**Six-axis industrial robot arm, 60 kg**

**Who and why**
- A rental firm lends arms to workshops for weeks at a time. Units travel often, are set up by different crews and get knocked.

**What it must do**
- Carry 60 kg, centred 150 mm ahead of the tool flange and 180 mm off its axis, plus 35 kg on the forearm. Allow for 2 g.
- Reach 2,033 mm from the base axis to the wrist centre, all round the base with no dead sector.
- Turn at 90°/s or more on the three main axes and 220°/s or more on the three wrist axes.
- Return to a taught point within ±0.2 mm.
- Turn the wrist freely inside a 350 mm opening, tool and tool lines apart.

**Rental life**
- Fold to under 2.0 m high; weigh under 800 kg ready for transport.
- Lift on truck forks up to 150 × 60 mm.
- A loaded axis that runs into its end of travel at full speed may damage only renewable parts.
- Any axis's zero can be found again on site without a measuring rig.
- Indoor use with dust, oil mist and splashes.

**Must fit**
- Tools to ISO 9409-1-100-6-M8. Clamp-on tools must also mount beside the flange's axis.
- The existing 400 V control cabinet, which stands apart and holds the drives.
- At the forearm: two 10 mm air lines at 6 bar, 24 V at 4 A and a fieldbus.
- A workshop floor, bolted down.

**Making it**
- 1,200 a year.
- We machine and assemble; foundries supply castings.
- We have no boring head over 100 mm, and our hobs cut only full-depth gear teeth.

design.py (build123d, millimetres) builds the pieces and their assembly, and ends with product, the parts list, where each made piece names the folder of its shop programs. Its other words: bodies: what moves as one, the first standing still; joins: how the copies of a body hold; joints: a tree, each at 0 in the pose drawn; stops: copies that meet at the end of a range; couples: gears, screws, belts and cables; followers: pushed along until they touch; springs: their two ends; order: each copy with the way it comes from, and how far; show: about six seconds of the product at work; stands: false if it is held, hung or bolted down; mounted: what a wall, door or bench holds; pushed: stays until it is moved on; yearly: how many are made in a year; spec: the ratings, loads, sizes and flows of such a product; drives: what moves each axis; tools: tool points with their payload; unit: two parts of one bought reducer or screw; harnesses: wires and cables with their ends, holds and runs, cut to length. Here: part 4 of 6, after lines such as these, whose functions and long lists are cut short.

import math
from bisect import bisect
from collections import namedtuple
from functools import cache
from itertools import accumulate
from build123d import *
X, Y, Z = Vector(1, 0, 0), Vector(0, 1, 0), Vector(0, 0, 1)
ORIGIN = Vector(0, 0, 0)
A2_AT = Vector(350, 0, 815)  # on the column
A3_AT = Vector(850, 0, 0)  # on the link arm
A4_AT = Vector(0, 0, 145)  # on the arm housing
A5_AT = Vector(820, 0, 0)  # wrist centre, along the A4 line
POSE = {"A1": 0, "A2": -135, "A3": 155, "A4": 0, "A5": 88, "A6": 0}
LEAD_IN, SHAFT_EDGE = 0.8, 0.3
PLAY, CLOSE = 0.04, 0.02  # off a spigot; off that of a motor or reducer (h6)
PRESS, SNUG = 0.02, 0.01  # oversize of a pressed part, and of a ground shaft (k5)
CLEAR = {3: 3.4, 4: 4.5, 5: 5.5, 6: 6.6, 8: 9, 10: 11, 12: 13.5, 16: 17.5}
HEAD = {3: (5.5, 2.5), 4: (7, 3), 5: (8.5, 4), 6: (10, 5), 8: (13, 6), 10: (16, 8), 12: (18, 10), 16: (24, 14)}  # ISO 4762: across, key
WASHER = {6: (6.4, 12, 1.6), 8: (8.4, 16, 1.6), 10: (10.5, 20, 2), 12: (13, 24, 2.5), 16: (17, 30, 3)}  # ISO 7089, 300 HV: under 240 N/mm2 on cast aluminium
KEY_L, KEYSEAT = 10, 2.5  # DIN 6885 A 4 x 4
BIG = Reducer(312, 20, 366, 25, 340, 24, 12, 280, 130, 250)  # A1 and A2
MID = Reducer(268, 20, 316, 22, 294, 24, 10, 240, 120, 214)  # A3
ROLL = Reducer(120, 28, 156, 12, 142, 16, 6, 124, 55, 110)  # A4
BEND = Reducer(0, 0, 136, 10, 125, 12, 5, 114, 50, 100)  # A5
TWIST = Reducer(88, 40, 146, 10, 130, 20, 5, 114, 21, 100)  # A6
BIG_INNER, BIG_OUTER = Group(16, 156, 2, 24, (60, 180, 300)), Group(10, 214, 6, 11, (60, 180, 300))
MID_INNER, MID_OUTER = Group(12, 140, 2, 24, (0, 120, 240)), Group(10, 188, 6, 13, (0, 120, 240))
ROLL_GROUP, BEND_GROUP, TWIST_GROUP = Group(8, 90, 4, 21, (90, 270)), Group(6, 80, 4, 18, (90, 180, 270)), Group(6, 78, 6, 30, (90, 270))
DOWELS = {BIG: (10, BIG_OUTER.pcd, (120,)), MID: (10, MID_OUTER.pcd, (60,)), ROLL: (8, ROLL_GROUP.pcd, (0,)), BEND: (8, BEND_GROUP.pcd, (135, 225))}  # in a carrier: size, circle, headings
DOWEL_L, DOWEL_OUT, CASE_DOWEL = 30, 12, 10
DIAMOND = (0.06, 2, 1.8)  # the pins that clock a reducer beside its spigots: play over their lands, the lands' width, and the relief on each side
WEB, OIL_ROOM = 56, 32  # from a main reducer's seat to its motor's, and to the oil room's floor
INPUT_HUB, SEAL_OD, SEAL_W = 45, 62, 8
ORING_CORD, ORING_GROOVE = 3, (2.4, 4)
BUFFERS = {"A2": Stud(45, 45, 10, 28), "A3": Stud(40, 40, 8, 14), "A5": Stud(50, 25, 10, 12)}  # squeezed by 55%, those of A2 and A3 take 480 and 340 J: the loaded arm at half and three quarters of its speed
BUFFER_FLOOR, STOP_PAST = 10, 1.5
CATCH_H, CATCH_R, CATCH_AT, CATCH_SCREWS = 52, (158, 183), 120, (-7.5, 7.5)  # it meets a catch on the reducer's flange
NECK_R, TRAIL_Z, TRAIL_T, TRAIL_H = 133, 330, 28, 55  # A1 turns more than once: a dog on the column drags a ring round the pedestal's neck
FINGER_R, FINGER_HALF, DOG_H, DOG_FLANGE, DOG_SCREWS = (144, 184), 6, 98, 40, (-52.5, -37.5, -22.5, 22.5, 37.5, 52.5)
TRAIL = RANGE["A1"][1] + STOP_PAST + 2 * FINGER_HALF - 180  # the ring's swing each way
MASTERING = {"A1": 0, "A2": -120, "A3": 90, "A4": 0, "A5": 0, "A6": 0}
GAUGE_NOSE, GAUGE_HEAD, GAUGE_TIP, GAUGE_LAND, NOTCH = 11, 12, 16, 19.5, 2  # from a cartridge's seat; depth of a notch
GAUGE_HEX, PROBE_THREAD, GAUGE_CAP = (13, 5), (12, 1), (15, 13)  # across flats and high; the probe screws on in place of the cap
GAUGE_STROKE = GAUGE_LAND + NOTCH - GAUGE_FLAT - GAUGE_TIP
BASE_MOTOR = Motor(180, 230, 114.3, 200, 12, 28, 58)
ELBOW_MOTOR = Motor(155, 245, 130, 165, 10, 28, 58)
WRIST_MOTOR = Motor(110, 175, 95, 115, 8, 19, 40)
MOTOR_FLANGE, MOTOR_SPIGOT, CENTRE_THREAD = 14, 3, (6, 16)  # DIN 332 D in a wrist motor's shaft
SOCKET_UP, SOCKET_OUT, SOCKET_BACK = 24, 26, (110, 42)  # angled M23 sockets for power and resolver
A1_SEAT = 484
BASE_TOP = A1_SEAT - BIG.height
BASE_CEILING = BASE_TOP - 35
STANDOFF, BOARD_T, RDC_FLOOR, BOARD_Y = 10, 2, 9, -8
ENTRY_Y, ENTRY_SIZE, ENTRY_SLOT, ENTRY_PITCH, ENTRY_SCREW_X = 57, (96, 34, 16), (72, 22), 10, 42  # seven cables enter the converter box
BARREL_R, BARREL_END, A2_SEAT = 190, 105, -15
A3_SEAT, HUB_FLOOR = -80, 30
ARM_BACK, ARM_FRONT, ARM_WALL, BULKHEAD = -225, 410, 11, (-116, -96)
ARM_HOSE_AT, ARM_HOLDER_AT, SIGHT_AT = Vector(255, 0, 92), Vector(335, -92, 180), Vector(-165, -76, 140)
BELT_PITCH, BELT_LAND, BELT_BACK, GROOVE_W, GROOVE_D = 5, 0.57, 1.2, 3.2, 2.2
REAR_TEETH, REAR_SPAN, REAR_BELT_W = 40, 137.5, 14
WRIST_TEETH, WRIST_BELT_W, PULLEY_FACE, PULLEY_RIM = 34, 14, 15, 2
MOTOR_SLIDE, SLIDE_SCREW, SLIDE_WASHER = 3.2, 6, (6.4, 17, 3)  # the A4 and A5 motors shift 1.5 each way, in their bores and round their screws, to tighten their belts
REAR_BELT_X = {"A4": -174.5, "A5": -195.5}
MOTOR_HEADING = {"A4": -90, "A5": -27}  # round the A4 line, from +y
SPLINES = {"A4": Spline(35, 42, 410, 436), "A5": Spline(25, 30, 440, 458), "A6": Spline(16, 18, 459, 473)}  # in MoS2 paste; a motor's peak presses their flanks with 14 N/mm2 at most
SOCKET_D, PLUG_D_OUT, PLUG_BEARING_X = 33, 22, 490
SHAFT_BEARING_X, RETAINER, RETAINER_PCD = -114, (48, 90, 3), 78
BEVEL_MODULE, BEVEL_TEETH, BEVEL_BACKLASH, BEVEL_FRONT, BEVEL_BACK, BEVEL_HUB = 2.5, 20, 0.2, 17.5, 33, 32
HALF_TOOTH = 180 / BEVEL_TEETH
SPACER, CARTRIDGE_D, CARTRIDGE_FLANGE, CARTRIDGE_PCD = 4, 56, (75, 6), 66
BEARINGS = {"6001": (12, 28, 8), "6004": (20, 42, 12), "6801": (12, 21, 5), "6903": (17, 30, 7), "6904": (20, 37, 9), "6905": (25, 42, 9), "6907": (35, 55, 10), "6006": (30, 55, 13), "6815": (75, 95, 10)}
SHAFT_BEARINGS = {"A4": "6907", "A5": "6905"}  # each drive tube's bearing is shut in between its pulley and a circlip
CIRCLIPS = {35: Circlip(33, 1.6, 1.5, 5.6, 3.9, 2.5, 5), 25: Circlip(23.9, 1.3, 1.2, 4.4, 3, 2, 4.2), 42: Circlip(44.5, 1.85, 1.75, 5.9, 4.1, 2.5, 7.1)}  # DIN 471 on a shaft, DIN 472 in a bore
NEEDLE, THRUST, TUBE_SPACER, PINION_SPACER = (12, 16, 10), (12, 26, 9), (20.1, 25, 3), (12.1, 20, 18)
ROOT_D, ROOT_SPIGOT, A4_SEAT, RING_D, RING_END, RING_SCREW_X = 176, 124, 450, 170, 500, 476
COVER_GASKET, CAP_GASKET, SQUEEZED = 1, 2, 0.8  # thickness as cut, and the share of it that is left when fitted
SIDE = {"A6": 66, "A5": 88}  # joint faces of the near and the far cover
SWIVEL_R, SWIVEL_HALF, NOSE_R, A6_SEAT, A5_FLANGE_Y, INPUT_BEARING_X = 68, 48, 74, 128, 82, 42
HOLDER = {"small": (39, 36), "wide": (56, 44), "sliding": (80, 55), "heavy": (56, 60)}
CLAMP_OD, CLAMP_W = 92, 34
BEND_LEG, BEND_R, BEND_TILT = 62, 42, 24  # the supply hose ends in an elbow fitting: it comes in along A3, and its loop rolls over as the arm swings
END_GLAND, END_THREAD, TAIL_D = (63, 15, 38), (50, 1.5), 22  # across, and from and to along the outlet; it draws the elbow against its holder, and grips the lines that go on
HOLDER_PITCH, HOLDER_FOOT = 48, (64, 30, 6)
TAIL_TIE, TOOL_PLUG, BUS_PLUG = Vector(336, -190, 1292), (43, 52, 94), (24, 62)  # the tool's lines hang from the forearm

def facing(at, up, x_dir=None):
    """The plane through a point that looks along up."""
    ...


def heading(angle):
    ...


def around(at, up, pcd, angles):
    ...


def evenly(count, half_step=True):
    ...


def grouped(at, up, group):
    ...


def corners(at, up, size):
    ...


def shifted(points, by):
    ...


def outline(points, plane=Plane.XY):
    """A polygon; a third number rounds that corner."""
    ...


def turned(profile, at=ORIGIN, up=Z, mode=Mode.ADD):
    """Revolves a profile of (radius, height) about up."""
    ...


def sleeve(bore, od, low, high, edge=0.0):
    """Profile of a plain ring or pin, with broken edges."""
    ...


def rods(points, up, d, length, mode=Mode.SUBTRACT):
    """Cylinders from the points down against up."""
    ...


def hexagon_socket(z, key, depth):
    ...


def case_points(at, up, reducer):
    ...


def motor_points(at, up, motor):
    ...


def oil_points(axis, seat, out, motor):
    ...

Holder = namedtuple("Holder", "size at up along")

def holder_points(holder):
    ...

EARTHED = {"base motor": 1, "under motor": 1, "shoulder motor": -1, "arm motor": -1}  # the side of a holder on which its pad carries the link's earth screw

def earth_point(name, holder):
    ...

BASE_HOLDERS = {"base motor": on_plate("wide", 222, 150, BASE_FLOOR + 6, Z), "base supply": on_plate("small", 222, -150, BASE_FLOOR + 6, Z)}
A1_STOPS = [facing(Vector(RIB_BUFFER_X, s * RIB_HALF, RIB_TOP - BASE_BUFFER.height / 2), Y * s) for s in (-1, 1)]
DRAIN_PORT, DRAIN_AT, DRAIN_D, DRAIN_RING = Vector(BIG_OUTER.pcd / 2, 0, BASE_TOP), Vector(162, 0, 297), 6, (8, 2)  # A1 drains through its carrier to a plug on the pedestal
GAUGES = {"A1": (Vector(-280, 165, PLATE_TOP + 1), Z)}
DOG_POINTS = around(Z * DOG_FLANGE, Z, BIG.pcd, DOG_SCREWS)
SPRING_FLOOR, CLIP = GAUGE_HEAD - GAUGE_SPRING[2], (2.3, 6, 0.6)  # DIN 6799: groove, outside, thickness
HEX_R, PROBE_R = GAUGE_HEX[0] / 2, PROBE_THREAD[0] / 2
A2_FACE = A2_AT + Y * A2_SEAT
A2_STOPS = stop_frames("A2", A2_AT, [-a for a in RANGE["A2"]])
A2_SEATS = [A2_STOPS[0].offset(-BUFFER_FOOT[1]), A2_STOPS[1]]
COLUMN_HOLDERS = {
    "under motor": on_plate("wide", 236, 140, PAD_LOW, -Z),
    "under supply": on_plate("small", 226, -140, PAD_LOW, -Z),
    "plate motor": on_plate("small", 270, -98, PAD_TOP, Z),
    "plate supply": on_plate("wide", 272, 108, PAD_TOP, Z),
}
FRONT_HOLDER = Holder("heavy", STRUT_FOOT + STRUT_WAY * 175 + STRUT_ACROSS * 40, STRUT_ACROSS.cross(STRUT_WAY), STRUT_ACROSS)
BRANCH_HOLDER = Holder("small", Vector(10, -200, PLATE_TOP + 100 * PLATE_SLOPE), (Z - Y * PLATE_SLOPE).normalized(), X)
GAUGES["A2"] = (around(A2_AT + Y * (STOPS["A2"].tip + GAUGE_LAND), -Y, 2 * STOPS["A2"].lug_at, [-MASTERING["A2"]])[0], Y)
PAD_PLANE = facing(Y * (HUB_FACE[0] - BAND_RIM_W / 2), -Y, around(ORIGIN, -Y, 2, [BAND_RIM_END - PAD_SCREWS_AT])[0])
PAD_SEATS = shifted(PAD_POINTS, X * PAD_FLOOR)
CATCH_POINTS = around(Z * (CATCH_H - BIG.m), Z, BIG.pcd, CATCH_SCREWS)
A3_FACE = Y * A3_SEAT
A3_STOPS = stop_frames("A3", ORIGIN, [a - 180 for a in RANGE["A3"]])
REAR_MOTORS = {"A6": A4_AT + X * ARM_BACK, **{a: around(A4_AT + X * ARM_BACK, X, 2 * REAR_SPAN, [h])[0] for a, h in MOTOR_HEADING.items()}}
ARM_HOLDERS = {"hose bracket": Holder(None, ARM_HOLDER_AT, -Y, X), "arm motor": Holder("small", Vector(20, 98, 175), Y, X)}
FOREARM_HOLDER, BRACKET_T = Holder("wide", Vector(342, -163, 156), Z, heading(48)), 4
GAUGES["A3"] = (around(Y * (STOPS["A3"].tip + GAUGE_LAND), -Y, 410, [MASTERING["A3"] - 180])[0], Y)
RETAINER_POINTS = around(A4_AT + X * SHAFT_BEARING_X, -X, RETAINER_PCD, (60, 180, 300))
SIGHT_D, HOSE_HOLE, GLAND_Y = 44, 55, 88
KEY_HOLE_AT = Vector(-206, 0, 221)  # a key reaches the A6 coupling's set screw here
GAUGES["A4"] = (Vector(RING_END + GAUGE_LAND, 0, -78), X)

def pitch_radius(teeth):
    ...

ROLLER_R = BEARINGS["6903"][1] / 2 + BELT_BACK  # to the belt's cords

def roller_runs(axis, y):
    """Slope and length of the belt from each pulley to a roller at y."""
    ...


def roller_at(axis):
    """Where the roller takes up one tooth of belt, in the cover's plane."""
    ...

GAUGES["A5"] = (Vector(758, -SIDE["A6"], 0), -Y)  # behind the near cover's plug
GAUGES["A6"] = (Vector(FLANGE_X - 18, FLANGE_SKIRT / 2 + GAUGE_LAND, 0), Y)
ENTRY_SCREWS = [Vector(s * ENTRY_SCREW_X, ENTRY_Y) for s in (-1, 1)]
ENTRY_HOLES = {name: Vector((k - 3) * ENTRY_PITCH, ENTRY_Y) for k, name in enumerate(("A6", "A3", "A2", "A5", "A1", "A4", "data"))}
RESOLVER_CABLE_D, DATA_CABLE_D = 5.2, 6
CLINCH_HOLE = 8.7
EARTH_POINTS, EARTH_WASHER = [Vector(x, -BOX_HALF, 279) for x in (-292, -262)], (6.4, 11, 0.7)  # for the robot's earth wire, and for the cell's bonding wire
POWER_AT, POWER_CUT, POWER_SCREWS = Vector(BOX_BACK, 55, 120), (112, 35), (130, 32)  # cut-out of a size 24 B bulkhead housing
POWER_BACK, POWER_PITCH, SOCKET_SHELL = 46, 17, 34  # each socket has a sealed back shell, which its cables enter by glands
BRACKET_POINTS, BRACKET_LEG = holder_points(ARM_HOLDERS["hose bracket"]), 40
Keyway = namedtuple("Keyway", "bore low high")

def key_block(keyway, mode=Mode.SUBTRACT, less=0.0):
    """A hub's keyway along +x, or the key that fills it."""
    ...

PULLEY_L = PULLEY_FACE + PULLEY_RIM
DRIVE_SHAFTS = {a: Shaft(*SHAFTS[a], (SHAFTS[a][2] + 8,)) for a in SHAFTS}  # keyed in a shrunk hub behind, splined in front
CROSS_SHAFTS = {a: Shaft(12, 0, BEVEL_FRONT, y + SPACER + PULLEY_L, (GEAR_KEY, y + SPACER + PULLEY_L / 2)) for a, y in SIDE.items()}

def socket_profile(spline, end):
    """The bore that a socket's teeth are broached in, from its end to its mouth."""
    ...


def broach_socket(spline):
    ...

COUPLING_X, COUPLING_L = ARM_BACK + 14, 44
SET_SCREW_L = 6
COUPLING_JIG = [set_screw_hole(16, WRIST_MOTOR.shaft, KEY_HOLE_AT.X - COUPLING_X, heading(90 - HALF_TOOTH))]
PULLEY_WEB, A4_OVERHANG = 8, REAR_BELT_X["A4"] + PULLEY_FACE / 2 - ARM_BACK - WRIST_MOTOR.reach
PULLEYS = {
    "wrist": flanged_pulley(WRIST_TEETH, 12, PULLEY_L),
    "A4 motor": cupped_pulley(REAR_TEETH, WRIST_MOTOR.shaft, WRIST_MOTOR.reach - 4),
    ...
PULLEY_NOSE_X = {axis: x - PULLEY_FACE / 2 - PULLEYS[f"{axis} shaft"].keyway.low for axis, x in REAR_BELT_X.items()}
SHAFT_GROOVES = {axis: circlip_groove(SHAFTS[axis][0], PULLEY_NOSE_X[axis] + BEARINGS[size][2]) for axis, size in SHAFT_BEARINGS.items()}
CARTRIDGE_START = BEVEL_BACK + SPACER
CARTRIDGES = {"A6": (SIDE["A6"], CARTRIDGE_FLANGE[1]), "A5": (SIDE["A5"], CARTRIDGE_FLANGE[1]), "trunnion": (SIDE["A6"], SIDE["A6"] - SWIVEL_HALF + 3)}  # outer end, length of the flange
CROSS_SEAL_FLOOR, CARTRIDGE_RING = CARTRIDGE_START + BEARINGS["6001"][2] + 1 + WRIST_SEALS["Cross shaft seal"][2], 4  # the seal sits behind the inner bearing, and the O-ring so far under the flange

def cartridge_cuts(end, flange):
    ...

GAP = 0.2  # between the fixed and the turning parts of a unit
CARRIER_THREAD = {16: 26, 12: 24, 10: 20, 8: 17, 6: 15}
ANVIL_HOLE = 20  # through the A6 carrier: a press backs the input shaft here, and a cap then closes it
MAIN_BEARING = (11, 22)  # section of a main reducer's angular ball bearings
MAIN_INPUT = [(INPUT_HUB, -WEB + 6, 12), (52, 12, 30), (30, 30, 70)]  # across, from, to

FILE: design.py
INPUTS = {BIG: MAIN_INPUT, MID: MAIN_INPUT, ROLL: [(46, ARM_FRONT - A4_SEAT, 10), (52, 10, 40)], BEND: [(20, A5_FLANGE_Y - SIDE["A5"] - SPACER - PULLEY_RIM, 10), (32, 10, 36)], TWIST: [(30 + SNUG, BEVEL_BACK - A6_SEAT, -60), (36, INPUT_BEARING_X + BEARINGS["6006"][2] - A6_SEAT, -30), (44, -30, -2)]}
GROUPS = {BIG: (BIG_INNER, BIG_OUTER), MID: (MID_INNER, MID_OUTER), ROLL: (ROLL_GROUP,), BEND: (), TWIST: (TWIST_GROUP,)}


def main_bearing_heights(reducer):
    return [4 - reducer.sunk, reducer.height - 40] if reducer in (BIG, MID) else []


def carrier_tail(reducer):
    return min(reducer.out, reducer.spigot - 10)


def make_reducer_case(reducer):
    top, middle, body = reducer.height - 6, reducer.height / 2 - 3, reducer.body - CLOSE
    with BuildPart() as part:
        turned(sleeve(reducer.out + 2 * GAP, body, 0, top, LEAD_IN))
        turned(sleeve(body - 4, reducer.od, 0, reducer.flange, LEAD_IN))
        if reducer.sunk:
            turned(sleeve(carrier_tail(reducer) + 2 * GAP, reducer.spigot - CLOSE, -reducer.sunk, 2, LEAD_IN))
            turned(sleeve(carrier_tail(reducer) + 2 * GAP, body, 0, 3))
        turned(sleeve(0, reducer.out + 4 + 2 * GAP, middle - 3 - GAP, middle + 3 + GAP), mode=Mode.SUBTRACT)
        for z in main_bearing_heights(reducer):
            turned(sleeve(0, reducer.out + 2 * MAIN_BEARING[0], z, z + MAIN_BEARING[1]), mode=Mode.SUBTRACT)
        if reducer in (BIG, MID, TWIST):
            turned(sleeve(reducer.spigot - 2 * ORING_GROOVE[0], reducer.od, -10 - ORING_GROOVE[1] / 2, -10 + ORING_GROOVE[1] / 2), mode=Mode.SUBTRACT)
        if reducer in (BIG, MID):
            turned(sleeve(0, reducer.out + 20, top - SEAL_W, top), mode=Mode.SUBTRACT)
            rods([X * reducer.pcd / 2], -Z, CASE_DOWEL, reducer.flange)
        rods(case_points(Z * reducer.flange, Z, reducer), Z, CLEAR[reducer.m], reducer.flange)
    return part.part


def make_diamond_pin(size):  # its shank is pressed into the reducer; its head bears only across the line to the spigot, which is x
    play, land, relief = DIAMOND
    r = (size - play) / 2
    half = [(size / 2 - relief, 0), (land / 2, r - 0.1), (0, r + 2), (-land / 2, r - 0.1)]
    with BuildPart() as part:
        turned([(0, 0), (r - 0.8, 0), (r, 2), (r, DOWEL_OUT), (0, DOWEL_OUT)])
        extrude(outline([(s * x, s * y) for s in (1, -1) for x, y in half]), DOWEL_OUT, Z, mode=Mode.INTERSECT)
        turned(sleeve(0, size, DOWEL_OUT, DOWEL_L))
    return part.part


def carrier_dowels(reducer):
    _, pcd, headings = DOWELS[reducer]
    return around(Z * (reducer.height + DOWEL_OUT - DOWEL_L), Z, pcd, headings)


def make_reducer_carrier(reducer, drain=False):
    middle, bore = reducer.height / 2 - 3, {ROLL: SOCKET_D + 3, TWIST: ANVIL_HOLE}.get(reducer, 0)
    with BuildPart() as part:
        turned(sleeve(bore, reducer.out - CLOSE, -reducer.sunk, reducer.height, 0.5))
        turned(sleeve(reducer.out - 4, reducer.out + 4, middle - 3, middle + 3))
        if reducer == TWIST:
            turned(sleeve(carrier_tail(reducer), reducer.od, -reducer.sunk, 3 + GAP), mode=Mode.SUBTRACT)
        for d, low, high in INPUTS[reducer]:
            turned(sleeve(0, d + 2 * GAP, low, high + GAP), mode=Mode.SUBTRACT)
        for group in GROUPS[reducer]:
            rods(grouped(Z * reducer.height, Z, group), Z, group.m, CARRIER_THREAD[group.m])
        if reducer == BEND:
            rods(grouped(Z * reducer.height, Z, BEND_GROUP), Z, CLEAR[BEND_GROUP.m], reducer.height)
        if reducer in DOWELS:
            rods(carrier_dowels(reducer), -Z, DOWELS[reducer][0], DOWEL_L)
        if drain:
            rods([Vector(DRAIN_PORT.X, 0, reducer.height)], Z, DRAIN_D, reducer.height + reducer.sunk)
    return part.part


def make_reducer_input(reducer):
    start = INPUTS[reducer][0][1]
    with BuildPart() as part:
        for d, low, high in INPUTS[reducer]:
            turned(sleeve(0, d, low, high, 0.5))
        if reducer in (BEND, TWIST):  # a keyed stub
            turned(sleeve(0, 12 + SNUG, start - 15.5, start + 1, 0.5))
            key_block(Keyway(12, start - 13, start - 13 + KEY_L), Mode.ADD, 0.3)
        elif reducer == ROLL:  # hollow, with a splined socket
            spline = SPLINES["A4"]._replace(low=start, high=SPLINES["A4"].high - A4_SEAT)
            turned([(0, start), (0, reducer.height), (SOCKET_D / 2 + 1.5, reducer.height), (SOCKET_D / 2 + 1.5, spline.high), *socket_profile(spline, spline.high)], mode=Mode.SUBTRACT)
            broach_socket(spline)
        else:  # a keyed bore, which the shaft slides into
            keyway = Keyway(BASE_MOTOR.shaft, start, 4)
            rods([Z * keyway.high], Z, keyway.bore + PLAY, keyway.high - start)
            key_block(keyway)
    return part.part


def make_main_bearing(reducer):
    with BuildPart() as part:
        turned(sleeve(reducer.out + GAP, reducer.out + 2 * MAIN_BEARING[0], 0, MAIN_BEARING[1], 1))
    return part.part


def make_lip_seal(bore, od, width=SEAL_W):  # its lip looks up, at the oil
    r, rim, k = bore / 2 - 0.3, od / 2 + 0.15, min((od - bore) / (SEAL_OD - INPUT_HUB), 1)  # lip and rim are squeezed
    lip = [(r + 2.6 * k, 2 * k), (r + 2.6 * k, width - 0.5), (r + 1.7 * k, width - 0.5), (r, width - 0.5 - 1.7 * k), (r + 1.6 * k, 2.2 * k)]
    with BuildPart() as part:
        turned([(r + 1.6 * k, 0), (rim - 0.5, 0), (rim, 0.7), (rim, width - 0.7), (rim - 0.5, width), (rim - 2 * k, width), (rim - 2 * k, 2 * k), *lip])
    return part.part


def motor_rooms(motor):
    """Across, from and to of the stator, the brake and the resolver."""
    return {"stator": (0.8 * motor.side, -0.55 * motor.length, -22), "brake": (0.7 * motor.side, -0.8 * motor.length, -0.6 * motor.length), "resolver": (52, 6 - motor.length, 24 - motor.length)}


def socket_feet(motor):
    return [Vector(motor.side / 2, 0, back - motor.length) for back in SOCKET_BACK]


def make_motor_socket():  # angled M23 receptacle that swivels on its foot
    with BuildPart() as part:
        with BuildSketch():
            RectangleRounded(32, 32, 4)
        extrude(amount=4)
        turned([(0, 0), (14, 0), (14, SOCKET_UP + 14, 8), (0, SOCKET_UP + 14)])
        rods([Vector(SOCKET_OUT, 0, SOCKET_UP)], X, 23, SOCKET_OUT, Mode.ADD)
    return part.part


def octagon(side, cut, z):
    a, b = side / 2, side / 2 - cut
    return outline([(i * u, j * v, 4) for i, j in ((1, 1), (-1, 1), (-1, -1), (1, -1)) for u, v in ((a, b), (b, a))[:: i * j]], Plane.XY.offset(z))


def make_motor_housing(motor):
    side, shield = motor.side, 0.3 * motor.length
    with BuildPart() as part:
        extrude(octagon(side, 0.06 * side, 0), MOTOR_FLANGE, -Z)
        extrude(octagon(side - 4, 0.19 * side, -MOTOR_FLANGE), motor.length - shield, -Z)
        extrude(octagon(side, 0.19 * side, shield - motor.length), shield - 12, -Z)
        for z, across in ((-0.45 * motor.length, side - 4), (-0.85 * motor.length, side)):  # seams
            extrude(octagon(across + 4, 0.19 * side, z) - octagon(across - 2, 0.19 * side, z), 1.2, -Z, mode=Mode.SUBTRACT)
        if motor == BASE_MOTOR:  # its end shield tapers
            turned([(0.5 * side + 0.5, 11 - motor.length), (0.62 * side, shield - motor.length), (side, shield - motor.length), (side, 11 - motor.length)], mode=Mode.SUBTRACT)
        turned(sleeve(0, 0.72 * side, -motor.length, 20 - motor.length, 4))
        turned(sleeve(0, motor.spigot - CLOSE, -1, MOTOR_SPIGOT, 0.5))
        rods(motor_points(Z * -MOTOR_FLANGE, Z, motor), Z, HEAD[motor.m][0] + 8, motor.length)
        rods(motor_points(ORIGIN, Z, motor), Z, CLEAR[motor.m], MOTOR_FLANGE)
        rods(socket_feet(motor), X, 44, 4, Mode.ADD)
        for d, low, high in motor_rooms(motor).values():
            turned(sleeve(0, d, low, high), mode=Mode.SUBTRACT)
        rods([Z * MOTOR_SPIGOT], Z, motor.shaft + 2 + GAP, motor.length - 10)
    return part.part


def make_motor_rotor(motor):
    _, low, high = motor_rooms(motor)["stator"]
    with BuildPart() as part:
        turned(sleeve(0, motor.shaft + SNUG, -1, motor.reach, 0.5))
        turned(sleeve(0, motor.shaft + 2, 8 - motor.length, 0))
        turned(sleeve(0, 0.48 * motor.side, low + GAP, high - GAP, 3))
        key_block(Keyway(motor.shaft, 8, motor.reach - 4), Mode.ADD, 0.3)
        if motor == WRIST_MOTOR:
            rods([Z * motor.reach], Z, *CENTRE_THREAD)
    return part.part


def make_motor_ring(motor, name):
    d, low, high = motor_rooms(motor)[name]
    with BuildPart() as part:
        turned(sleeve(0.48 * motor.side + 1.6 if name == "stator" else motor.shaft + 3, d, low, high, 2))
    return part.part


def make_belt(teeth, span, width, axis=None):
    """Round two like pulleys, at the origin and at x = span; a wrist belt dips under its roller."""
    r = pitch_radius(teeth)
    stretches = [(span, 0), (math.pi * r, -r)]  # length, radius to the left
    if axis:
        (down, first), (up, second) = roller_runs(axis, roller_at(axis).Y)
        stretches = [(down * r, -r), (first, 0), ((down + up) * ROLLER_R, ROLLER_R), (second, 0), ((up + math.pi) * r, -r)]
    stretches += [(span, 0), (math.pi * r, -r)]
    marks = [0, *accumulate(length for length, _ in stretches)]

    def point(s, depth):
        p, angle, s = Y * r, 0, s % marks[-1]
        for (length, radius), start in zip(stretches, marks):
            run = min(max(s - start, 0), length)
            turn = math.degrees(run / radius) if radius else 0
            p += (heading(angle + 90) - heading(angle + turn + 90)) * radius if radius else heading(angle) * run
            angle += turn
        return p + heading(angle - 90) * depth

    tooth = [(-1.5, 0), (-1.25, 1.3), (-0.5, 2), (0.5, 2), (1.25, 1.3), (1.5, 0)]
    with BuildPart() as part:
        spans = [[point(s, -BELT_BACK) for s in (a, (a + b) / 2, b)] for a, b in zip(marks, marks[1:])]
        back = Wire([Edge.make_three_point_arc(*p) if radius else Edge.make_line(p[0], p[2]) for p, (_, radius) in zip(spans, stretches)])
        inside = Wire.make_polygon([point((k + teeth / 4 % 1) * BELT_PITCH + u, BELT_LAND + depth) for k in range(round(marks[-1] / BELT_PITCH)) for u, depth in tooth])
        extrude(Pos(Z * -width / 2) * Face(back, [inside]), width, Z, clean=False)
    return part.part


def make_bearing_ring(size, outer):
    bore, od, width = BEARINGS[size]
    race = bore + 0.32 * (od - bore)
    with BuildPart() as part:
        turned(sleeve(race + 2 * GAP, od, 0, width, 0.3) if outer else sleeve(bore, race, 0, width))
    return part.part


def make_ring(bore, od, width):
    with BuildPart() as part:
        turned(sleeve(bore, od, 0, width, 0.2))
    return part.part


def make_thrust_washer(bore):  # with its half of the balls and cage
    return make_ring(bore, THRUST[1], (THRUST[2] - GAP) / 2)


def make_o_ring(middle, cord):
    with BuildPart() as part:
        Torus(middle / 2, cord / 2)
    return part.part


def make_e_clip():
    groove, outside, thick = CLIP
    with BuildPart() as part:
        turned(sleeve(groove, outside, 0, thick))
        with Locations(X * outside / 2):
            Box(outside, 0.85 * groove, 2 * thick, mode=Mode.SUBTRACT)
    return part.part


def make_shaft_circlip(d):
    clip = CIRCLIPS[d]
    inner, across = clip.groove / 2, clip.gap / 2 + clip.hole  # it sits on the groove's floor; from the middle to a plier hole
    with BuildPart() as part:
        with BuildSketch() as flat:
            with Locations((0, 0.2 * clip.back)):
                Circle(inner + 0.8 * clip.back)  # off centre: the ring thins toward its lugs
            with Locations((-across, -0.6 * inner), (across, -0.6 * inner)):
                Rectangle(2 * clip.hole, inner + clip.lug, align=(Align.CENTER, Align.MAX))
            Circle(inner + clip.lug, mode=Mode.INTERSECT)
            Circle(inner, mode=Mode.SUBTRACT)
            Rectangle(clip.gap, inner + 2 * clip.lug, align=(Align.CENTER, Align.MAX), mode=Mode.SUBTRACT)
            fillet(flat.vertices(), 0.15 * clip.back)
            down = math.sqrt((inner + clip.lug - clip.hole) ** 2 - across**2)
            with Locations((-across, -down), (across, -down)):
                Circle(clip.hole / 2, mode=Mode.SUBTRACT)
        extrude(amount=clip.thick)
    return part.part


def make_bore_circlip(d):
    clip = CIRCLIPS[d]
    outer, across = clip.groove / 2, clip.gap / 2 + clip.hole  # it presses on the groove's floor
    reach = outer - clip.lug + clip.hole
    turn = math.asin(across / reach)
    with BuildPart() as part:
        with BuildSketch() as flat:
            Circle(outer + clip.back)
            with Locations((0, -0.2 * clip.back)):
                Circle(outer - 0.8 * clip.back, mode=Mode.SUBTRACT)
            with Locations(Rot(0, 0, math.degrees(turn))):
                with Locations((-clip.gap / 4, -outer)):
                    Rectangle(2 * clip.hole + clip.gap / 2, 2 * clip.lug)
            mirror(about=Plane.YZ)
            Circle(outer, mode=Mode.INTERSECT)
            Rectangle(clip.gap, 2 * outer, align=(Align.CENTER, Align.MAX), mode=Mode.SUBTRACT)
            fillet(flat.vertices(), 0.2 * clip.back)
            with Locations(*[(side * across, -reach * math.cos(turn)) for side in (-1, 1)]):
                Circle(clip.hole / 2, mode=Mode.SUBTRACT)
        extrude(amount=clip.thick)
    return part.part


def make_parallel_key():
    with BuildPart() as part:
        with BuildSketch():
            SlotOverall(KEY_L, 4)
        extrude(amount=4)
    return part.part


@cache
def make_cap_screw(m, length):
    (head, key), tip = HEAD[m], min(0.12 * m, 0.6)
    with BuildPart() as part:
        turned([(0, -length), (m / 2 - tip, -length), (m / 2, tip - length), (m / 2, 0), (head / 2, 0), (head / 2, 0.9 * m), (head / 2 - 0.09 * m, m), (0, m)])
        hexagon_socket(m, key, 0.55 * m)
    return part.part


@cache
def make_button_screw(length):
    with BuildPart() as part:
        turned([(0, -length), (2.4, -length), (3, 0.6 - length), (3, 0), (5.25, 0), (5.25, 0.5), (4.1, 2.4, 4), (2.4, 3.3), (0, 3.3)])
        hexagon_socket(3.3, 4, 2)
    return part.part


def make_set_screw(m=4, length=SET_SCREW_L):
    with BuildPart() as part:
        turned(sleeve(0, m, -length, 0, 0.5))
        hexagon_socket(0, m / 2, 0.4 * length)
    return part.part


def make_nylon_nut(m):
    flats, body, height = {4: (7, 3.2, 5), 5: (8, 4.7, 6.2), 6: (10, 5.2, 7)}[m]
    with BuildPart() as part:
        with BuildSketch():
            RegularPolygon(flats / 2, 6, major_radius=False)
        extrude(amount=body)
        turned([(0, body), (0.47 * flats, body), (0.4 * flats, height), (0, height)])
        rods([Z * height], Z, m, height)
    return part.part


def make_clinch_nut():
    with BuildPart() as part:
        turned([(3, -0.9), (CLINCH_HOLE / 2, -0.9), (CLINCH_HOLE / 2, 0), (5.5, 0), (5.5, 4), (3, 4)])
    return part.part


def make_oil_plug():
    with BuildPart() as part:
        turned([(0, -12), (5.3, -12), (6, -11.3), (6, 0), (8.5, 0), (8.5, 2.5), (8, 3), (0, 3)])
        hexagon_socket(3, 6, 7)
    return part.part


def make_sealing_cap(hole, head, thick):
    with BuildPart() as part:
        turned([(0, -2), (4, -2), (5, 0), (hole / 2 - 2, 0), (hole / 2 - 2, -5), (hole / 2 - 0.5, -5), (hole / 2 + PRESS, -4), (hole / 2 + PRESS, 0), (head / 2, 0), (head / 2, thick, 1), (3, thick), (2, thick - 1.2), (0, thick - 1.2)])
    return part.part


def make_stud_buffer(axis):
    d, height, m, stud = BUFFERS[axis]
    with BuildPart() as part:
        turned([(0, -stud), (m / 2 - 0.6, -stud), (m / 2, 0.6 - stud), (m / 2, 0), (d / 2, 0), (d / 2, 3), (d / 2 - 0.06 * height, height, 3), (0, height)])
    return part.part


def make_gauge_cap():
    d, height = GAUGE_CAP
    with BuildPart() as part:
        turned([(PROBE_R, 0), (d / 2, 0), (d / 2, height, 1), (0, height), (0, height - 2.5), (PROBE_R, height - 2.5)])
        with Locations(Z * height):
            Box(d, 1.6, 2.6, mode=Mode.SUBTRACT)
    return part.part


def make_hose_holder(size):
    (bore, height), (length, width, foot) = HOLDER[size], HOLDER_FOOT
    with BuildPart() as part:
        with BuildSketch():
            RectangleRounded(length, width, 8)
        extrude(amount=foot)
        Box(28, width, height, align=(Align.CENTER, Align.CENTER, Align.MIN))
        turned(sleeve(0, bore + 14, -15, 15, 2), Z * height, X)
        with Locations(Z * height):  # hinge and catch
            Box(22, bore + 22, 14)
        flare = 4 * (size == "sliding")
        turned([(0, -20), (bore / 2 + flare, -20), (bore / 2 + flare, -15), (bore / 2, -11), (bore / 2, 11), (bore / 2 + flare, 15), (bore / 2 + flare, 20), (0, 20)] if flare else sleeve(0, bore, -20, 20), Z * height, X, Mode.SUBTRACT)
        rods(holder_points(Holder(size, Z * foot, Z, X)), Z, CLEAR[6], foot)
    return part.part


def make_hose_clamp():  # a foot and two thick half shells, which a latch draws shut
    (bore, height), (length, width, foot) = HOLDER["heavy"], HOLDER_FOOT
    with BuildPart() as part:
        with BuildSketch():
            RectangleRounded(length, 2 * width, 8)
        extrude(amount=foot)
        extrude(outline([(-width, foot), (width, foot), (CLAMP_OD / 2 - 4, height), (4 - CLAMP_OD / 2, height)], Plane.YZ), CLAMP_W / 2 - 2, both=True)
        turned([(0, -CLAMP_W / 2), (CLAMP_OD / 2, -CLAMP_W / 2, 5), (CLAMP_OD / 2, CLAMP_W / 2, 5), (0, CLAMP_W / 2)], Z * height, X)
        with Locations(Z * height):
            Box(22, CLAMP_OD + 8, 16)
        rods([Vector(20, 0, height)], X, bore, 40)
        rods(holder_points(Holder(None, Z * foot, Z, X)), Z, CLEAR[6], foot)
    return part.part


def make_conduit_elbow():  # its outlet lies along x, and the hose comes in along y
    od, start, mouth = HOLDER["wide"][0], BEND_R - BEND_LEG, Vector(-BEND_LEG, -BEND_LEG - 15)
    with BuildPart() as part:
        with BuildSketch(Plane.YZ.offset(start)):
            Circle(od / 2)
            Circle(od / 2 - 7, mode=Mode.SUBTRACT)
        revolve(axis=Axis((start, -BEND_R, 0), Z), revolution_arc=90)
        turned([(od / 2 - 7, start), (od / 2 + 3, start), (od / 2 + 3, -15), (od / 2, -15), (od / 2, 15), (END_THREAD[0] / 2, 15), (END_THREAD[0] / 2, 28), (od / 2 - 7, 28)], ORIGIN, X)
        turned([(od / 2, 0), (od / 2 + 5, 0, 1), (od / 2 + 5, BEND_LEG + 15 - BEND_R, 3), (od / 2 - 7, BEND_LEG + 15 - BEND_R), (od / 2 - 7, 30), (od / 2, 30)], mouth, Y)
    return part.part


def make_end_gland():
    d, low, high = END_GLAND
    with BuildPart() as part:
        turned([(END_THREAD[0] / 2, low), (d / 2, low), (d / 2, high - 8, 2), (d / 2 - 8, high - 8), (d / 2 - 9, high + 2, 2), (TAIL_D / 2, high + 2), (TAIL_D / 2, high - 8), (END_THREAD[0] / 2, high - 9)], ORIGIN, X)
    return part.part


def make_conduit_gland():
    r, bore = HOSE_HOLE / 2 + PRESS, HOLDER["small"][0] / 2
    with BuildPart() as part:
        turned([(bore, -12), (r - 1, -12), (r, -10), (r, 0), (r + 6, 0), (r + 6, 4), (r + 2, 12), (bore, 12)])
    return part.part


PLUG_GLAND, INSERT, INSERT_SUNK = 22, (TOOL_PLUG[0] - 9, TOOL_PLUG[2] - 10), 12
PLUG_MOUTH = facing(Vector(0, -TOOL_PLUG[1] / 2, -PLUG_GLAND - TOOL_PLUG[2] / 2), -Y)


def make_tool_plug():  # a hood whose cable leaves by a gland at its end, at the origin; the insert looks out of its long side
    width, depth, length = TOOL_PLUG
    with BuildPart() as part:
        with BuildSketch(PLUG_MOUTH):
            RectangleRounded(width, length, 4)
        extrude(amount=-depth)
        fillet(part.faces().sort_by(Axis.Y)[-1].edges(), 3)
        with BuildSketch(PLUG_MOUTH):
            RectangleRounded(width - 6, length - 6, 2)
        extrude(amount=-INSERT_SUNK, mode=Mode.SUBTRACT)
        rods([PLUG_MOUTH.from_local_coords((width / 2 + 7, s * (length / 2 - 14), -depth + 12)) for s in (-1, 1)], X, 9, width + 14, Mode.ADD)  # studs for the locking levers
    return part.part

def make_tool_plug_insert():
    with BuildPart() as part:
        with BuildSketch(PLUG_MOUTH.offset(-INSERT_SUNK)):
            RectangleRounded(*INSERT, 2)
        extrude(amount=INSERT_SUNK - 3)
        with BuildSketch(PLUG_MOUTH.offset(-3)):
            RectangleRounded(INSERT[0] - 8, INSERT[1] - 18, 2)
        extrude(amount=9)
        with BuildSketch(PLUG_MOUTH.offset(6)):
            with GridLocations(12, 7.5, 2, 8):
                Circle(2)
        extrude(amount=-8, mode=Mode.SUBTRACT)
        rods(corners(PLUG_MOUTH.origin, -Y, (27, 77.5)), -Y, 5, 3, Mode.ADD)  # heads of its four screws
    return part.part


def make_tool_plug_gland():
    with BuildPart() as part:
        turned([(0, 0), (7, 0), (10.5, -5), (10.5, -PLUG_GLAND), (0, -PLUG_GLAND)])
        for z, height in ((-13, 8), (-PLUG_GLAND, 5)):
            with BuildSketch(Plane.XY.offset(z)):
                RegularPolygon(12, 6, major_radius=False)
            extrude(amount=height)
    return part.part


def make_bus_plug():
    d, length = BUS_PLUG
    with BuildPart() as part:
        turned([(0, 0), (5, 0), (d / 2 - 2, -20), (d / 2 - 2, 18 - length), (d / 2, 18 - length), (d / 2, -length), (d / 2 - 3, -length), (d / 2 - 3, 10 - length), (0, 10 - length)])
    return part.part


def make_standoff():
    with BuildPart() as part:
        with BuildSketch():
            RegularPolygon(2.75, 6, major_radius=False)
        extrude(amount=STANDOFF)
        rods([ORIGIN], Z, 3, 6, Mode.ADD)
        rods([Z * STANDOFF], Z, 3, 7)
    return part.part


def make_power_socket():
    with BuildPart() as part:
        with BuildSketch():
            RectangleRounded(POWER_SCREWS[0] + 10, POWER_SCREWS[1] + 11, 4)
        extrude(amount=4)
        with BuildSketch():
            RectangleRounded(POWER_CUT[0] + 10, POWER_CUT[1] + 7, 4)
        extrude(amount=28)
        with BuildSketch(Plane.XY.offset(28)):
            RectangleRounded(*POWER_CUT, 2)
        extrude(amount=-14, mode=Mode.SUBTRACT)
        with BuildSketch():
            RectangleRounded(POWER_CUT[0] - 2, POWER_CUT[1] - 2, 2)
        extrude(amount=6 - POWER_BACK)
        rods([Vector((k - 2.5) * POWER_PITCH, 0, -POWER_BACK) for k in range(6)], -Z, POWER_PITCH - 1, 6, Mode.ADD)
        rods(corners(Z * 4, Z, POWER_SCREWS), Z, CLEAR[4], 4)
    return part.part


def make_bulkhead(d, air=False):
    """A round socket or air fitting, with its collar on z = 0 and its thread below."""
    with BuildPart() as part:
        turned(sleeve(0, d, -14, 20, 0.6))
        with BuildSketch():
            RegularPolygon(d / 2 + 3, 6, major_radius=False)
        extrude(amount=5)
        rods([Z * 20], Z, d - 6, 12)
        if air:
            rods([Z * 20], Z, 6, 34)
        else:
            turned(sleeve(0, d - 3, -SOCKET_SHELL, -13, 1))
    return part.part


def make_cable_entry():  # two halves that close on the cables' bared screens and seal on their jackets
    with BuildPart() as part:
        with BuildSketch():
            with Locations((0, ENTRY_Y)):
                RectangleRounded(*ENTRY_SIZE[:2], 4)
        extrude(amount=-ENTRY_SIZE[2])
        for name, p in ENTRY_HOLES.items():
            rods([p], Z, (DATA_CABLE_D if name == "data" else RESOLVER_CABLE_D) + GAP, ENTRY_SIZE[2])
        rods(ENTRY_SCREWS, Z, CLEAR[4], ENTRY_SIZE[2])
    return part.part


def make_lock_nut(d):
    with BuildPart() as part:
        with BuildSketch():
            RegularPolygon(d / 2 + 3, 6, major_radius=False)
            Circle(d / 2, mode=Mode.SUBTRACT)
        extrude(amount=5)
    return part.part


# ======== Where each copy sits, in the order of assembly
# Screws without a nylon nut or serrated washer go in with threadlocker; those of the joints are class 10.9.

FRAMES = {"base": Location(), "column": Rot(0, 0, POSE["A1"])}
FRAMES["link arm"] = FRAMES["column"] * Pos(A2_AT) * Rot(0, POSE["A2"], 0)
FRAMES["arm"] = FRAMES["link arm"] * Pos(A3_AT) * Rot(0, POSE["A3"], 0)
FRAMES["wrist"] = FRAMES["arm"] * Pos(A4_AT) * Rot(POSE["A4"], 0, 0)
FRAMES["swivel"] = FRAMES["wrist"] * Pos(A5_AT) * Rot(0, POSE["A5"], 0)
FRAMES["flange"] = FRAMES["swivel"] * Rot(POSE["A6"], 0, 0)
PLACES, BODIES, SCREWS, JOINS, ORDER = {}, {link: [] for link in FRAMES}, {}, [], []


def on(link, at=ORIGIN, up=Z, turn=0):
    """The place of something that stands at a point of a link."""
    return FRAMES[link] * facing(at, up).location * Rot(0, 0, turn)


def way_of(place, way=Z):
    return (place * Pos(way)).position - place.position


def copies(piece, body, *places):
    known = PLACES.setdefault(piece, [])
    names = [f"{piece}-{len(known) + k + 1}" for k in range(len(places))]
    known.extend(places)
    BODIES.setdefault(body, []).extend(names)
    return names


def put(names, way, travel):
    ORDER.append({"put": names, "from": way, "travel": travel})
    return names[0]


def fit(piece, body, place, travel, side=1):
    """One copy that comes in along its own axis."""
    return put(copies(piece, body, place), way_of(place) * side, travel)


def built_aside(name, first_step, way, travel):
    ORDER[first_step:] = [{"group": name, "steps": ORDER[first_step:]}, {"put": [f"@{name}"], "from": way, "travel": travel}]


def press(a, b):
    JOINS.append([a, b, "press"])


def screws(m, length, body, frame, points, up, head="Cap"):
    piece = f"{head} screw M{m}x{length}"
    SCREWS[piece] = f"{'ISO4762' if head == 'Cap' else 'ISO7380'} M{m}x{length}"
    return put(copies(piece, body, *[frame * facing(p, up).location for p in points]), way_of(frame, up), length + 5)


def washered_screws(m, length, body, frame, points, up, piece=None, washer=None):
    put(copies(piece or f"Washer M{m}", body, *[frame * facing(p, up).location for p in points]), way_of(frame, up), 10)
    screws(m, length, body, frame, shifted(points, up * (washer or WASHER[m])[2]), up)


def nuts(m, body, frame, points, up):
    piece = f"Nylon nut M{m}"
    SCREWS[piece] = f"ISO10511 M{m}"
    put(copies(piece, body, *[frame * facing(p, up).location for p in points]), way_of(frame, up), 14)


def fit_spigot_ring(reducer, body, place):
    fit(f"O-ring {reducer.spigot - 6}", body, place * Pos(Z * -10), 60, -1)


def fit_reducer(axis, reducer, place, case_body, carrier_body, input_body, side, input_turn=0):
    first = len(ORDER)
    parts = copies(f"{axis} reducer case", case_body, place) + copies(f"{axis} reducer carrier", carrier_body, REDUCER_PLACES[axis]) + copies(f"{axis} reducer input", input_body, place * Rot(0, 0, input_turn))
    if reducer in (BIG, MID):
        parts += copies(f"{axis} main bearing", case_body, *[place * Pos(Z * z) for z in main_bearing_heights(reducer)])
        parts += copies(f"{axis} output seal", case_body, place * facing(Z * (reducer.height - 6), -Z).location)
    put(parts, way_of(place) * side, 200)
    if reducer in (BIG, MID):
        fit_spigot_ring(reducer, case_body, place)
        press(fit("Diamond pin", case_body, place * Pos(reducer.pcd / 2, 0, -DOWEL_OUT), 20, -1), parts[0])
    if reducer in DOWELS:
        for p in carrier_dowels(reducer):
            head = facing(p + Z * DOWEL_L, -Z, Vector(p.X, p.Y)).location
            press(fit("Diamond pin" if DOWELS[reducer][0] == CASE_DOWEL else "Small diamond pin", carrier_body, REDUCER_PLACES[axis] * head, 20, -1), parts[1])
        built_aside(f"{axis} reducer", first, way_of(place) * side, 200)


def fit_motor(axis, size, motor, body, rotor_body, rotor_place):
    side, mouth = (way_of(FRAMES[body], w) for w in SOCKET_WAYS[axis])
    place = MOTOR_PLACES[axis] = facing(rotor_place.position, way_of(rotor_place), side).location
    MOTORS[axis] = copies(f"{size} motor housing", body, place) + copies(f"{size} motor rotor", rotor_body, rotor_place)
    feet = [facing((place * Pos(p)).position, side, mouth).location for p in socket_feet(motor)]
    SOCKETS[axis] = dict(zip(copies(f"{size} motor socket", body, *feet), feet))
    put([*MOTORS[axis], *SOCKETS[axis], *(name for ring in motor_rooms(motor) for name in copies(f"{size} motor {ring}", body, place))], -way_of(place), 450)


def motor_screws(motor, place, body):
    screws(motor.m, 25 if motor == WRIST_MOTOR else 30, body, place, motor_points(Z * -MOTOR_FLANGE, Z, motor), -Z)


def case_screws(reducer, place, body, length):
    screws(reducer.m, length, body, place, case_points(Z * reducer.flange, Z, reducer), Z)


def carrier_screws(reducer, place, body, floor, fasten=washered_screws):
    for group in GROUPS[reducer]:
        fasten(group.m, 50 if group.m == 10 else 55, body, place, grouped(Z * (reducer.height + floor), Z, group), Z)


def fit_main_motor(axis, size, motor, seat, housing, body):
    """Seal, oil plugs and motor behind a main reducer."""
    back = seat * Pos(Z * -WEB)
    press(fit("Input seal", body, back * Pos(Z * (MOTOR_SPIGOT + 6)), 30, -1), housing)
    put(copies("Oil plug", body, *[seat * facing(p, -Z).location for p in oil_points(axis, ORIGIN, Z, motor)]), -way_of(seat), 450)
    fit_motor(axis, size, motor, body, f"{axis} rotor", back)
    motor_screws(motor, back, body)


def fit_earth_screw(name, link, point, up, out, screw="Earth screw"):
    """A serrated washer on bare metal, a ring lug and a screw that holds nothing else."""
    lug = on(link, point + up * EARTH_WASHER[2], up)
    fit("Earth lock washer", link, on(link, point, up), 10)
    EARTH_ENDS[f"{name} earth"] = {"on": fit(screw, link, lug, 20), "by": "ring M6", "at": lug.position, "out": way_of(FRAMES[link], out), "row": way_of(lug)}


def fit_holders(link, holders):
    for name, h in holders.items():
        if name in EARTHED:
            fit_earth_screw(name, link, earth_point(name, h), h.up, h.along * EARTHED[name])
        place = FRAMES[link] * facing(h.at, h.up, h.along).location
        HOLDS[name] = {"by": fit(f"{h.size.capitalize()} hose holder", link, place, 15), "at": (place * Pos(Z * HOLDER[h.size][1])).position, "along": way_of(place, X)}
        screws(6, 20 if h is FOREARM_HOLDER else 16, link, FRAMES[link], shifted(holder_points(h), h.up * HOLDER_FOOT[2]), h.up)


def fit_buffers(piece, link, frames):
    return [fit(piece, link, FRAMES[link] * f.location, 30) for f in frames]


def fit_gauge(axis, link, notched):
    """A cartridge with its sprung pin, put together on the bench and screwed in."""
    place, body, first = FRAMES[link] * facing(*GAUGES[axis]).location, f"{axis} gauge pin", len(ORDER)
    cartridge, spring, pin = fit("Gauge cartridge", link, place, 0), fit("Gauge spring", link, place * Pos(Z * SPRING_FLOOR), 15), fit("Gauge pin", body, place, 35)
    clip = put(copies("Gauge clip", body, place * Pos(Z * -(GAUGE_NOSE + CLIP[2]))), -way_of(place, X), 8)
    JOINS.append([clip, pin, "snap"])
    built_aside(f"{axis} gauge", first, way_of(place), 20)
    fit("Gauge cap", link, place * Pos(Z * GAUGE_HEX[1]), 20)
    turn = {"after": {axis: MASTERING[axis] - POSE[axis]}} if MASTERING[axis] != POSE[axis] else {}
    GAUGE_JOINTS.append({"name": f"{axis} gauge", "type": "slide", "on": link, "moves": body, "at": place.position, "axis": -way_of(place), "range": [0, GAUGE_STROKE], **turn})
    END_STOPS.extend({"joint": f"{axis} gauge", "at": end, "between": pair} for end, pair in ((0, [clip, cartridge]), (GAUGE_STROKE, [pin, notched])))
    SPRINGS.append({"copy": spring, "from": [link, (place * Pos(Z * SPRING_FLOOR)).position], "to": [body, (place * Pos(Z * GAUGE_HEAD)).position]})


def fit_bearing(size, place, outer_body, inner_body, travel, side):
    rings = copies(f"Bearing {size} outer", outer_body, place) + copies(f"Bearing {size} inner", inner_body, place)
    put(rings, way_of(place) * side, travel)
    return rings


def fit_circlip(groove, holder, body, side):
    """It lies against the flank of its groove that takes the load."""
    place = PLACES[holder][0] * Pos(Z * (groove.high - CIRCLIPS[groove.d].thick))
    JOINS.append([fit(f"Circlip {groove.d}", body, place, 40, side), f"{holder}-1", "snap"])


def fit_key(shaft, place, body, end):
    return fit("Parallel key", body, place * facing(Vector(shaft.d / 2 - KEYSEAT, 0, shaft.keys[end]), X, Z).location, 8)


def fit_set_screw(hub, hole, bore, body, travel=22):
    fit("Set screw", body, PLACES[hub][-1] * Plane(hole.up * ((bore + SNUG) / 2 + SET_SCREW_L) + Z * hole.points[0].Z, Z, hole.up).location, travel)


def lock_pulley(name, body):
    fit_set_screw(f"{name.capitalize()} pulley", PULLEYS[name].jig[0], PULLEYS[name].keyway.bore, body)


def fit_cartridge(piece, name, axis, place, shaft_place, link, body):
    """A cross shaft in two bearings and a seal, with its bevel gear and pulley, built on the bench and screwed in."""
    (end, flange), shaft, first = CARTRIDGES[name], CROSS_SHAFTS[axis], len(ORDER)
    housing = fit(piece, link, place, 0)
    press(fit("Cross shaft seal", link, place * facing(Z * CROSS_SEAL_FLOOR, -Z).location, 25), housing)
    fit("O-ring 52", link, place * Pos(Z * (end - flange - CARTRIDGE_RING)), 50, -1)
    rings, shaft_step = [fit_bearing("6001", place * Pos(Z * CARTRIDGE_START), link, body, 20, -1)], len(ORDER)
    pin = fit("Long cross shaft" if axis == "A5" else "Short cross shaft", body, shaft_place, 0)
    rings.append(fit_bearing("6001", place * Pos(Z * (end - BEARINGS["6001"][2])), link, body, 40, 1))
    built_aside(f"{body} and bearing", shaft_step, way_of(place), 100)
    for k, (z, side) in enumerate(((BEVEL_BACK, -1), (end, 1))):
        fit("Long spacer ring" if name == "trunnion" and k else "Spacer ring", body, shaft_place * Pos(Z * z), 30, side)
        press(fit_key(shaft, shaft_place, body, k), pin)
    gear = fit("Bevel gear", body, shaft_place, 30, -1)
    pulley = fit_wrist_pulley(shaft_place, end, body, name == "trunnion")
    for a, b in [(gear, pin), (pulley, pin), *((outer, housing) for outer, _ in rings), *((inner, pin) for _, inner in rings)]:
        press(a, b)
    built_aside(body, first, way_of(place), 100)
    screws(4, 30 if name == "trunnion" else 16, link, place, cartridge_cuts(end, flange)[0].points, Z)
    return housing, gear, pulley


def fit_wrist_pulley(place, face, body, flange_out):
    spot = facing(Z * (face + SPACER + PULLEY_RIM), -Z).location if flange_out else Pos(Z * (face + SPACER + PULLEY_L))
    pulley = put(copies("Wrist pulley", body, place * spot), way_of(place), 30)
    lock_pulley("wrist", body)
    return pulley


def shell_screws(shell, link, turn, holes, length):
    for a, z in holes:
        screws(6, length, link, FRAMES[link], [heading(turn + a) * (shell.radius + shell.t) + Z * z], heading(turn + a), "Button")


def wind(piece, body, place):
    ORDER.append({"put": copies(piece, body, place), "in_place": "threaded"})  # an endless belt is led slack over the pulleys
    return ORDER[-1]["put"][0]


MOTORS, MOTOR_PLACES, SOCKETS, HOLDS, EARTH_ENDS = {}, {}, {}, {}, {}
GAUGE_JOINTS, END_STOPS, SPRINGS = [], [], []
SOCKET_WAYS = {"A1": (Y, Z - X * 2), "A2": (-X, Y - Z * 2), "A3": (Z, X * 3 + Y), "A4": (-Z, Y), "A5": (Z, Y), "A6": (Z, Y * 3 + X)}  # the motor's side that carries them, and where they look
REDUCER_PLACES = {
    "A1": on("column", Z * A1_SEAT, -Z), "A2": on("link arm", Y * A2_SEAT, -Y), "A3": on("link arm", A3_AT + A3_FACE, -Y),
    "A4": on("wrist", X * A4_SEAT, X), "A5": on("swivel", Y * A5_FLANGE_Y, -Y), "A6": on("flange", X * A6_SEAT, X),
}  # clocked as their carriers are

# ---- A1
ORDER.append({"put": copies("Base frame", "base", Location())})
fit_holders("base", BASE_HOLDERS)
base_buffers = fit_buffers("Base buffer", "base", A1_STOPS)
for seat in A1_STOPS:
    washered_screws(8, 25, "base", seat.location, [Z * BUFFER_FLOOR], Z)
fit("Oil plug", "base", on("base", DRAIN_AT, X), 20)
fit("Drain seal", "base", Pos(DRAIN_PORT - Z * DRAIN_RING[1] * SQUEEZED / 2), 10)
trailing_stop = fit("Trailing stop", "trailing stop", Pos(Z * TRAIL_Z), 80)
END_STOPS += [{"joint": "trailing stop", "at": s * TRAIL, "between": [trailing_stop, buffer]} for s, buffer in zip((-1, 1), base_buffers)]
first = len(ORDER)
column = fit("Rotating column", "column", FRAMES["column"], 0)
fit_holders("column", {**COLUMN_HOLDERS, "front supply": FRONT_HOLDER, "plate branch": BRANCH_HOLDER})
fit_reducer("A1", BIG, REDUCER_PLACES["A1"], "column", "base", "A1 rotor", 1)
under_flange = REDUCER_PLACES["A1"] * Pos(Z * BIG.flange)
screws(BIG.m, 45, "column", under_flange, around(ORIGIN, Z, BIG.pcd, [a for a in evenly(BIG.count) if (a + 180) % 360 - 180 not in DOG_SCREWS]), Z)
dog = fit("Stop dog", "column", under_flange, 30)
screws(BIG.m, 85, "column", under_flange, DOG_POINTS, Z)
built_aside("column", first, Z, 150)
carrier_screws(BIG, REDUCER_PLACES["A1"], "base", BASE_TOP - BASE_CEILING, screws)
fit_main_motor("A1", "Base", BASE_MOTOR, REDUCER_PLACES["A1"], column, "column")

# ---- A2
shoulder = on("column", A2_FACE, -Y)
fit_reducer("A2", BIG, shoulder, "column", "link arm", "A2 rotor", 1)
on_flange = shoulder * Pos(Z * BIG.flange)
screws(BIG.m, 45, "column", on_flange, around(ORIGIN, Z, BIG.pcd, [a for a in evenly(BIG.count) if a - CATCH_AT not in CATCH_SCREWS]), Z)
catch = on_flange * Rot(0, 0, CATCH_AT)
fit("Pad catch", "column", catch, 30)
screws(BIG.m, 85, "column", catch, CATCH_POINTS, Z)
fit_main_motor("A2", "Base", BASE_MOTOR, shoulder, column, "column")
fit_buffers("Buffer foot", "column", A2_SEATS[:1])
fit_buffers("Stop buffer", "column", A2_STOPS)
first = len(ORDER)
link_arm = put(copies("Link arm", "link arm", FRAMES["link arm"]), -Y, 0)
pad = FRAMES["link arm"] * PAD_PLANE.location
put(copies("Stop pad", "link arm", pad), way_of(pad, X), 30)
washered_screws(6, 20, "link arm", pad, PAD_SEATS, X)
built_aside("link arm", first, -Y, 200)
carrier_screws(BIG, REDUCER_PLACES["A2"], "link arm", HUB_FLOOR)
fit_gauge("A2", "column", link_arm)

# ---- The arm, on the bench: first its nested shafts
bench = len(ORDER)
arm_housing = fit("Arm housing", "arm", FRAMES["arm"], 0)
line = {"A4": on("wrist", ORIGIN, X), "A5": on("wrist", ORIGIN, X, HALF_TOOTH), "A6": on("wrist", ORIGIN, X, HALF_TOOTH)}
forward, nest = way_of(line["A4"]), len(ORDER)
shafts, shaft_pulleys, motor_pulleys = {}, {}, {}
for axis, piece, body in (("A4", "Outer shaft", "arm"), ("A5", "Middle shaft", "A4 shaft")):
    back, first = REAR_BELT_X[axis] - PULLEY_FACE / 2, len(ORDER)
    shafts[axis] = fit(piece, f"{axis} shaft", line[axis], 0)
    fit_circlip(SHAFT_GROOVES[axis], piece, f"{axis} shaft", -1)
    outer, inner = fit_bearing(SHAFT_BEARINGS[axis], line[axis] * Pos(Z * PULLEY_NOSE_X[axis]), body, f"{axis} shaft", 60, -1)
    press(fit_key(DRIVE_SHAFTS[axis], line[axis], f"{axis} shaft", 0), shafts[axis])
    if axis == "A4":
        fit("Bearing retainer", "arm", on("arm", A4_AT + X * SHAFT_BEARING_X, -X), 40)
    else:
        built_aside("middle shaft", first, -forward, 700)
        fit_circlip(*PULLEYS["A4 shaft"].grooves, "A4 shaft pulley", body, 1)
    shaft_pulleys[axis] = fit(f"{axis} shaft pulley", f"{axis} shaft", line[axis] * facing(Z * back, -Z).location, 90)
    lock_pulley(f"{axis} shaft", f"{axis} shaft")
    for pair in ((inner, shafts[axis]), (shaft_pulleys[axis], shafts[axis]), (outer, arm_housing if axis == "A4" else shaft_pulleys["A4"])):
        press(*pair)
built_aside("shafts", nest, -forward, 720)
screws(5, 12, "arm", FRAMES["arm"], shifted(RETAINER_POINTS, X * -RETAINER[2]), -X)
# The belts go in through the open A6 motor bore and hang on the shafts' pulleys. Each motor's pulley then enters its belt, open end first,
# and the motor is levered outward and clamped.
rear_belts = {axis: wind("Rear belt", "arm", on("arm", A4_AT + X * x, X, MOTOR_HEADING[axis])) for axis, x in REAR_BELT_X.items()}
for axis, x in REAR_BELT_X.items():
    rotor, first = on("arm", REAR_MOTORS[axis], X, 180 / REAR_TEETH), len(ORDER)
    fit_motor(axis, "Wrist", WRIST_MOTOR, "arm", f"{axis} rotor", rotor)
    motor_pulleys[axis] = fit(f"{axis} motor pulley", f"{axis} rotor", rotor * Pos(Z * (x + PULLEY_FACE / 2 - ARM_BACK)), 40)
    press(motor_pulleys[axis], MOTORS[axis][1])
    if axis == "A4":
        screws(CENTRE_THREAD[0], 20, "A4 rotor", rotor, [Z * (WRIST_MOTOR.reach + PULLEY_WEB)], Z)
    else:
        lock_pulley("A5 motor", "A5 rotor")
    built_aside(f"{axis} motor", first, -forward, 90)
    washered_screws(SLIDE_SCREW, 30, "arm", MOTOR_PLACES[axis], motor_points(Z * -MOTOR_FLANGE, Z, WRIST_MOTOR), -Z, "Motor washer", SLIDE_WASHER)
first = len(ORDER)
shafts["A6"] = fit("Inner shaft", "A6 shaft", line["A6"], 0)
press(fit_key(DRIVE_SHAFTS["A6"], line["A6"], "A6 shaft", 0), shafts["A6"])
press(fit("Coupling sleeve", "A6 shaft", line["A6"] * Pos(Z * COUPLING_X), 50, -1), shafts["A6"])
built_aside("inner shaft", first, -forward, 740)
fit_motor("A6", "Wrist", WRIST_MOTOR, "arm", "A6 shaft", on("arm", REAR_MOTORS["A6"], X, HALF_TOOTH))
motor_screws(WRIST_MOTOR, MOTOR_PLACES["A6"], "arm")
fit_set_screw("Coupling sleeve", COUPLING_JIG[0], WRIST_MOTOR.shaft, "A6 shaft", 80)
fit("Key hole plug", "arm", on("arm", KEY_HOLE_AT), 15)
press(fit("Sight cap", "arm", on("arm", SIGHT_AT, -Y), 10), arm_housing)

# ---- A3
elbow = on("arm", A3_FACE, -Y)
fit_reducer("A3", MID, elbow, "arm", "link arm", "A3 rotor", 1)
case_screws(MID, elbow, "arm", 40)
fit_main_motor("A3", "Elbow", ELBOW_MOTOR, elbow, arm_housing, "arm")
fit_buffers("Elbow buffer", "arm", A3_STOPS)
fit_gauge("A3", "arm", link_arm)
put(copies("Hose bracket", "arm", FRAMES["arm"]), -Y, 20)
screws(6, 12, "arm", FRAMES["arm"], shifted(BRACKET_POINTS, Y * -BRACKET_T), -Y, "Button")
fit_holders("arm", {"forearm supply": FOREARM_HOLDER, "arm motor": ARM_HOLDERS["arm motor"]})
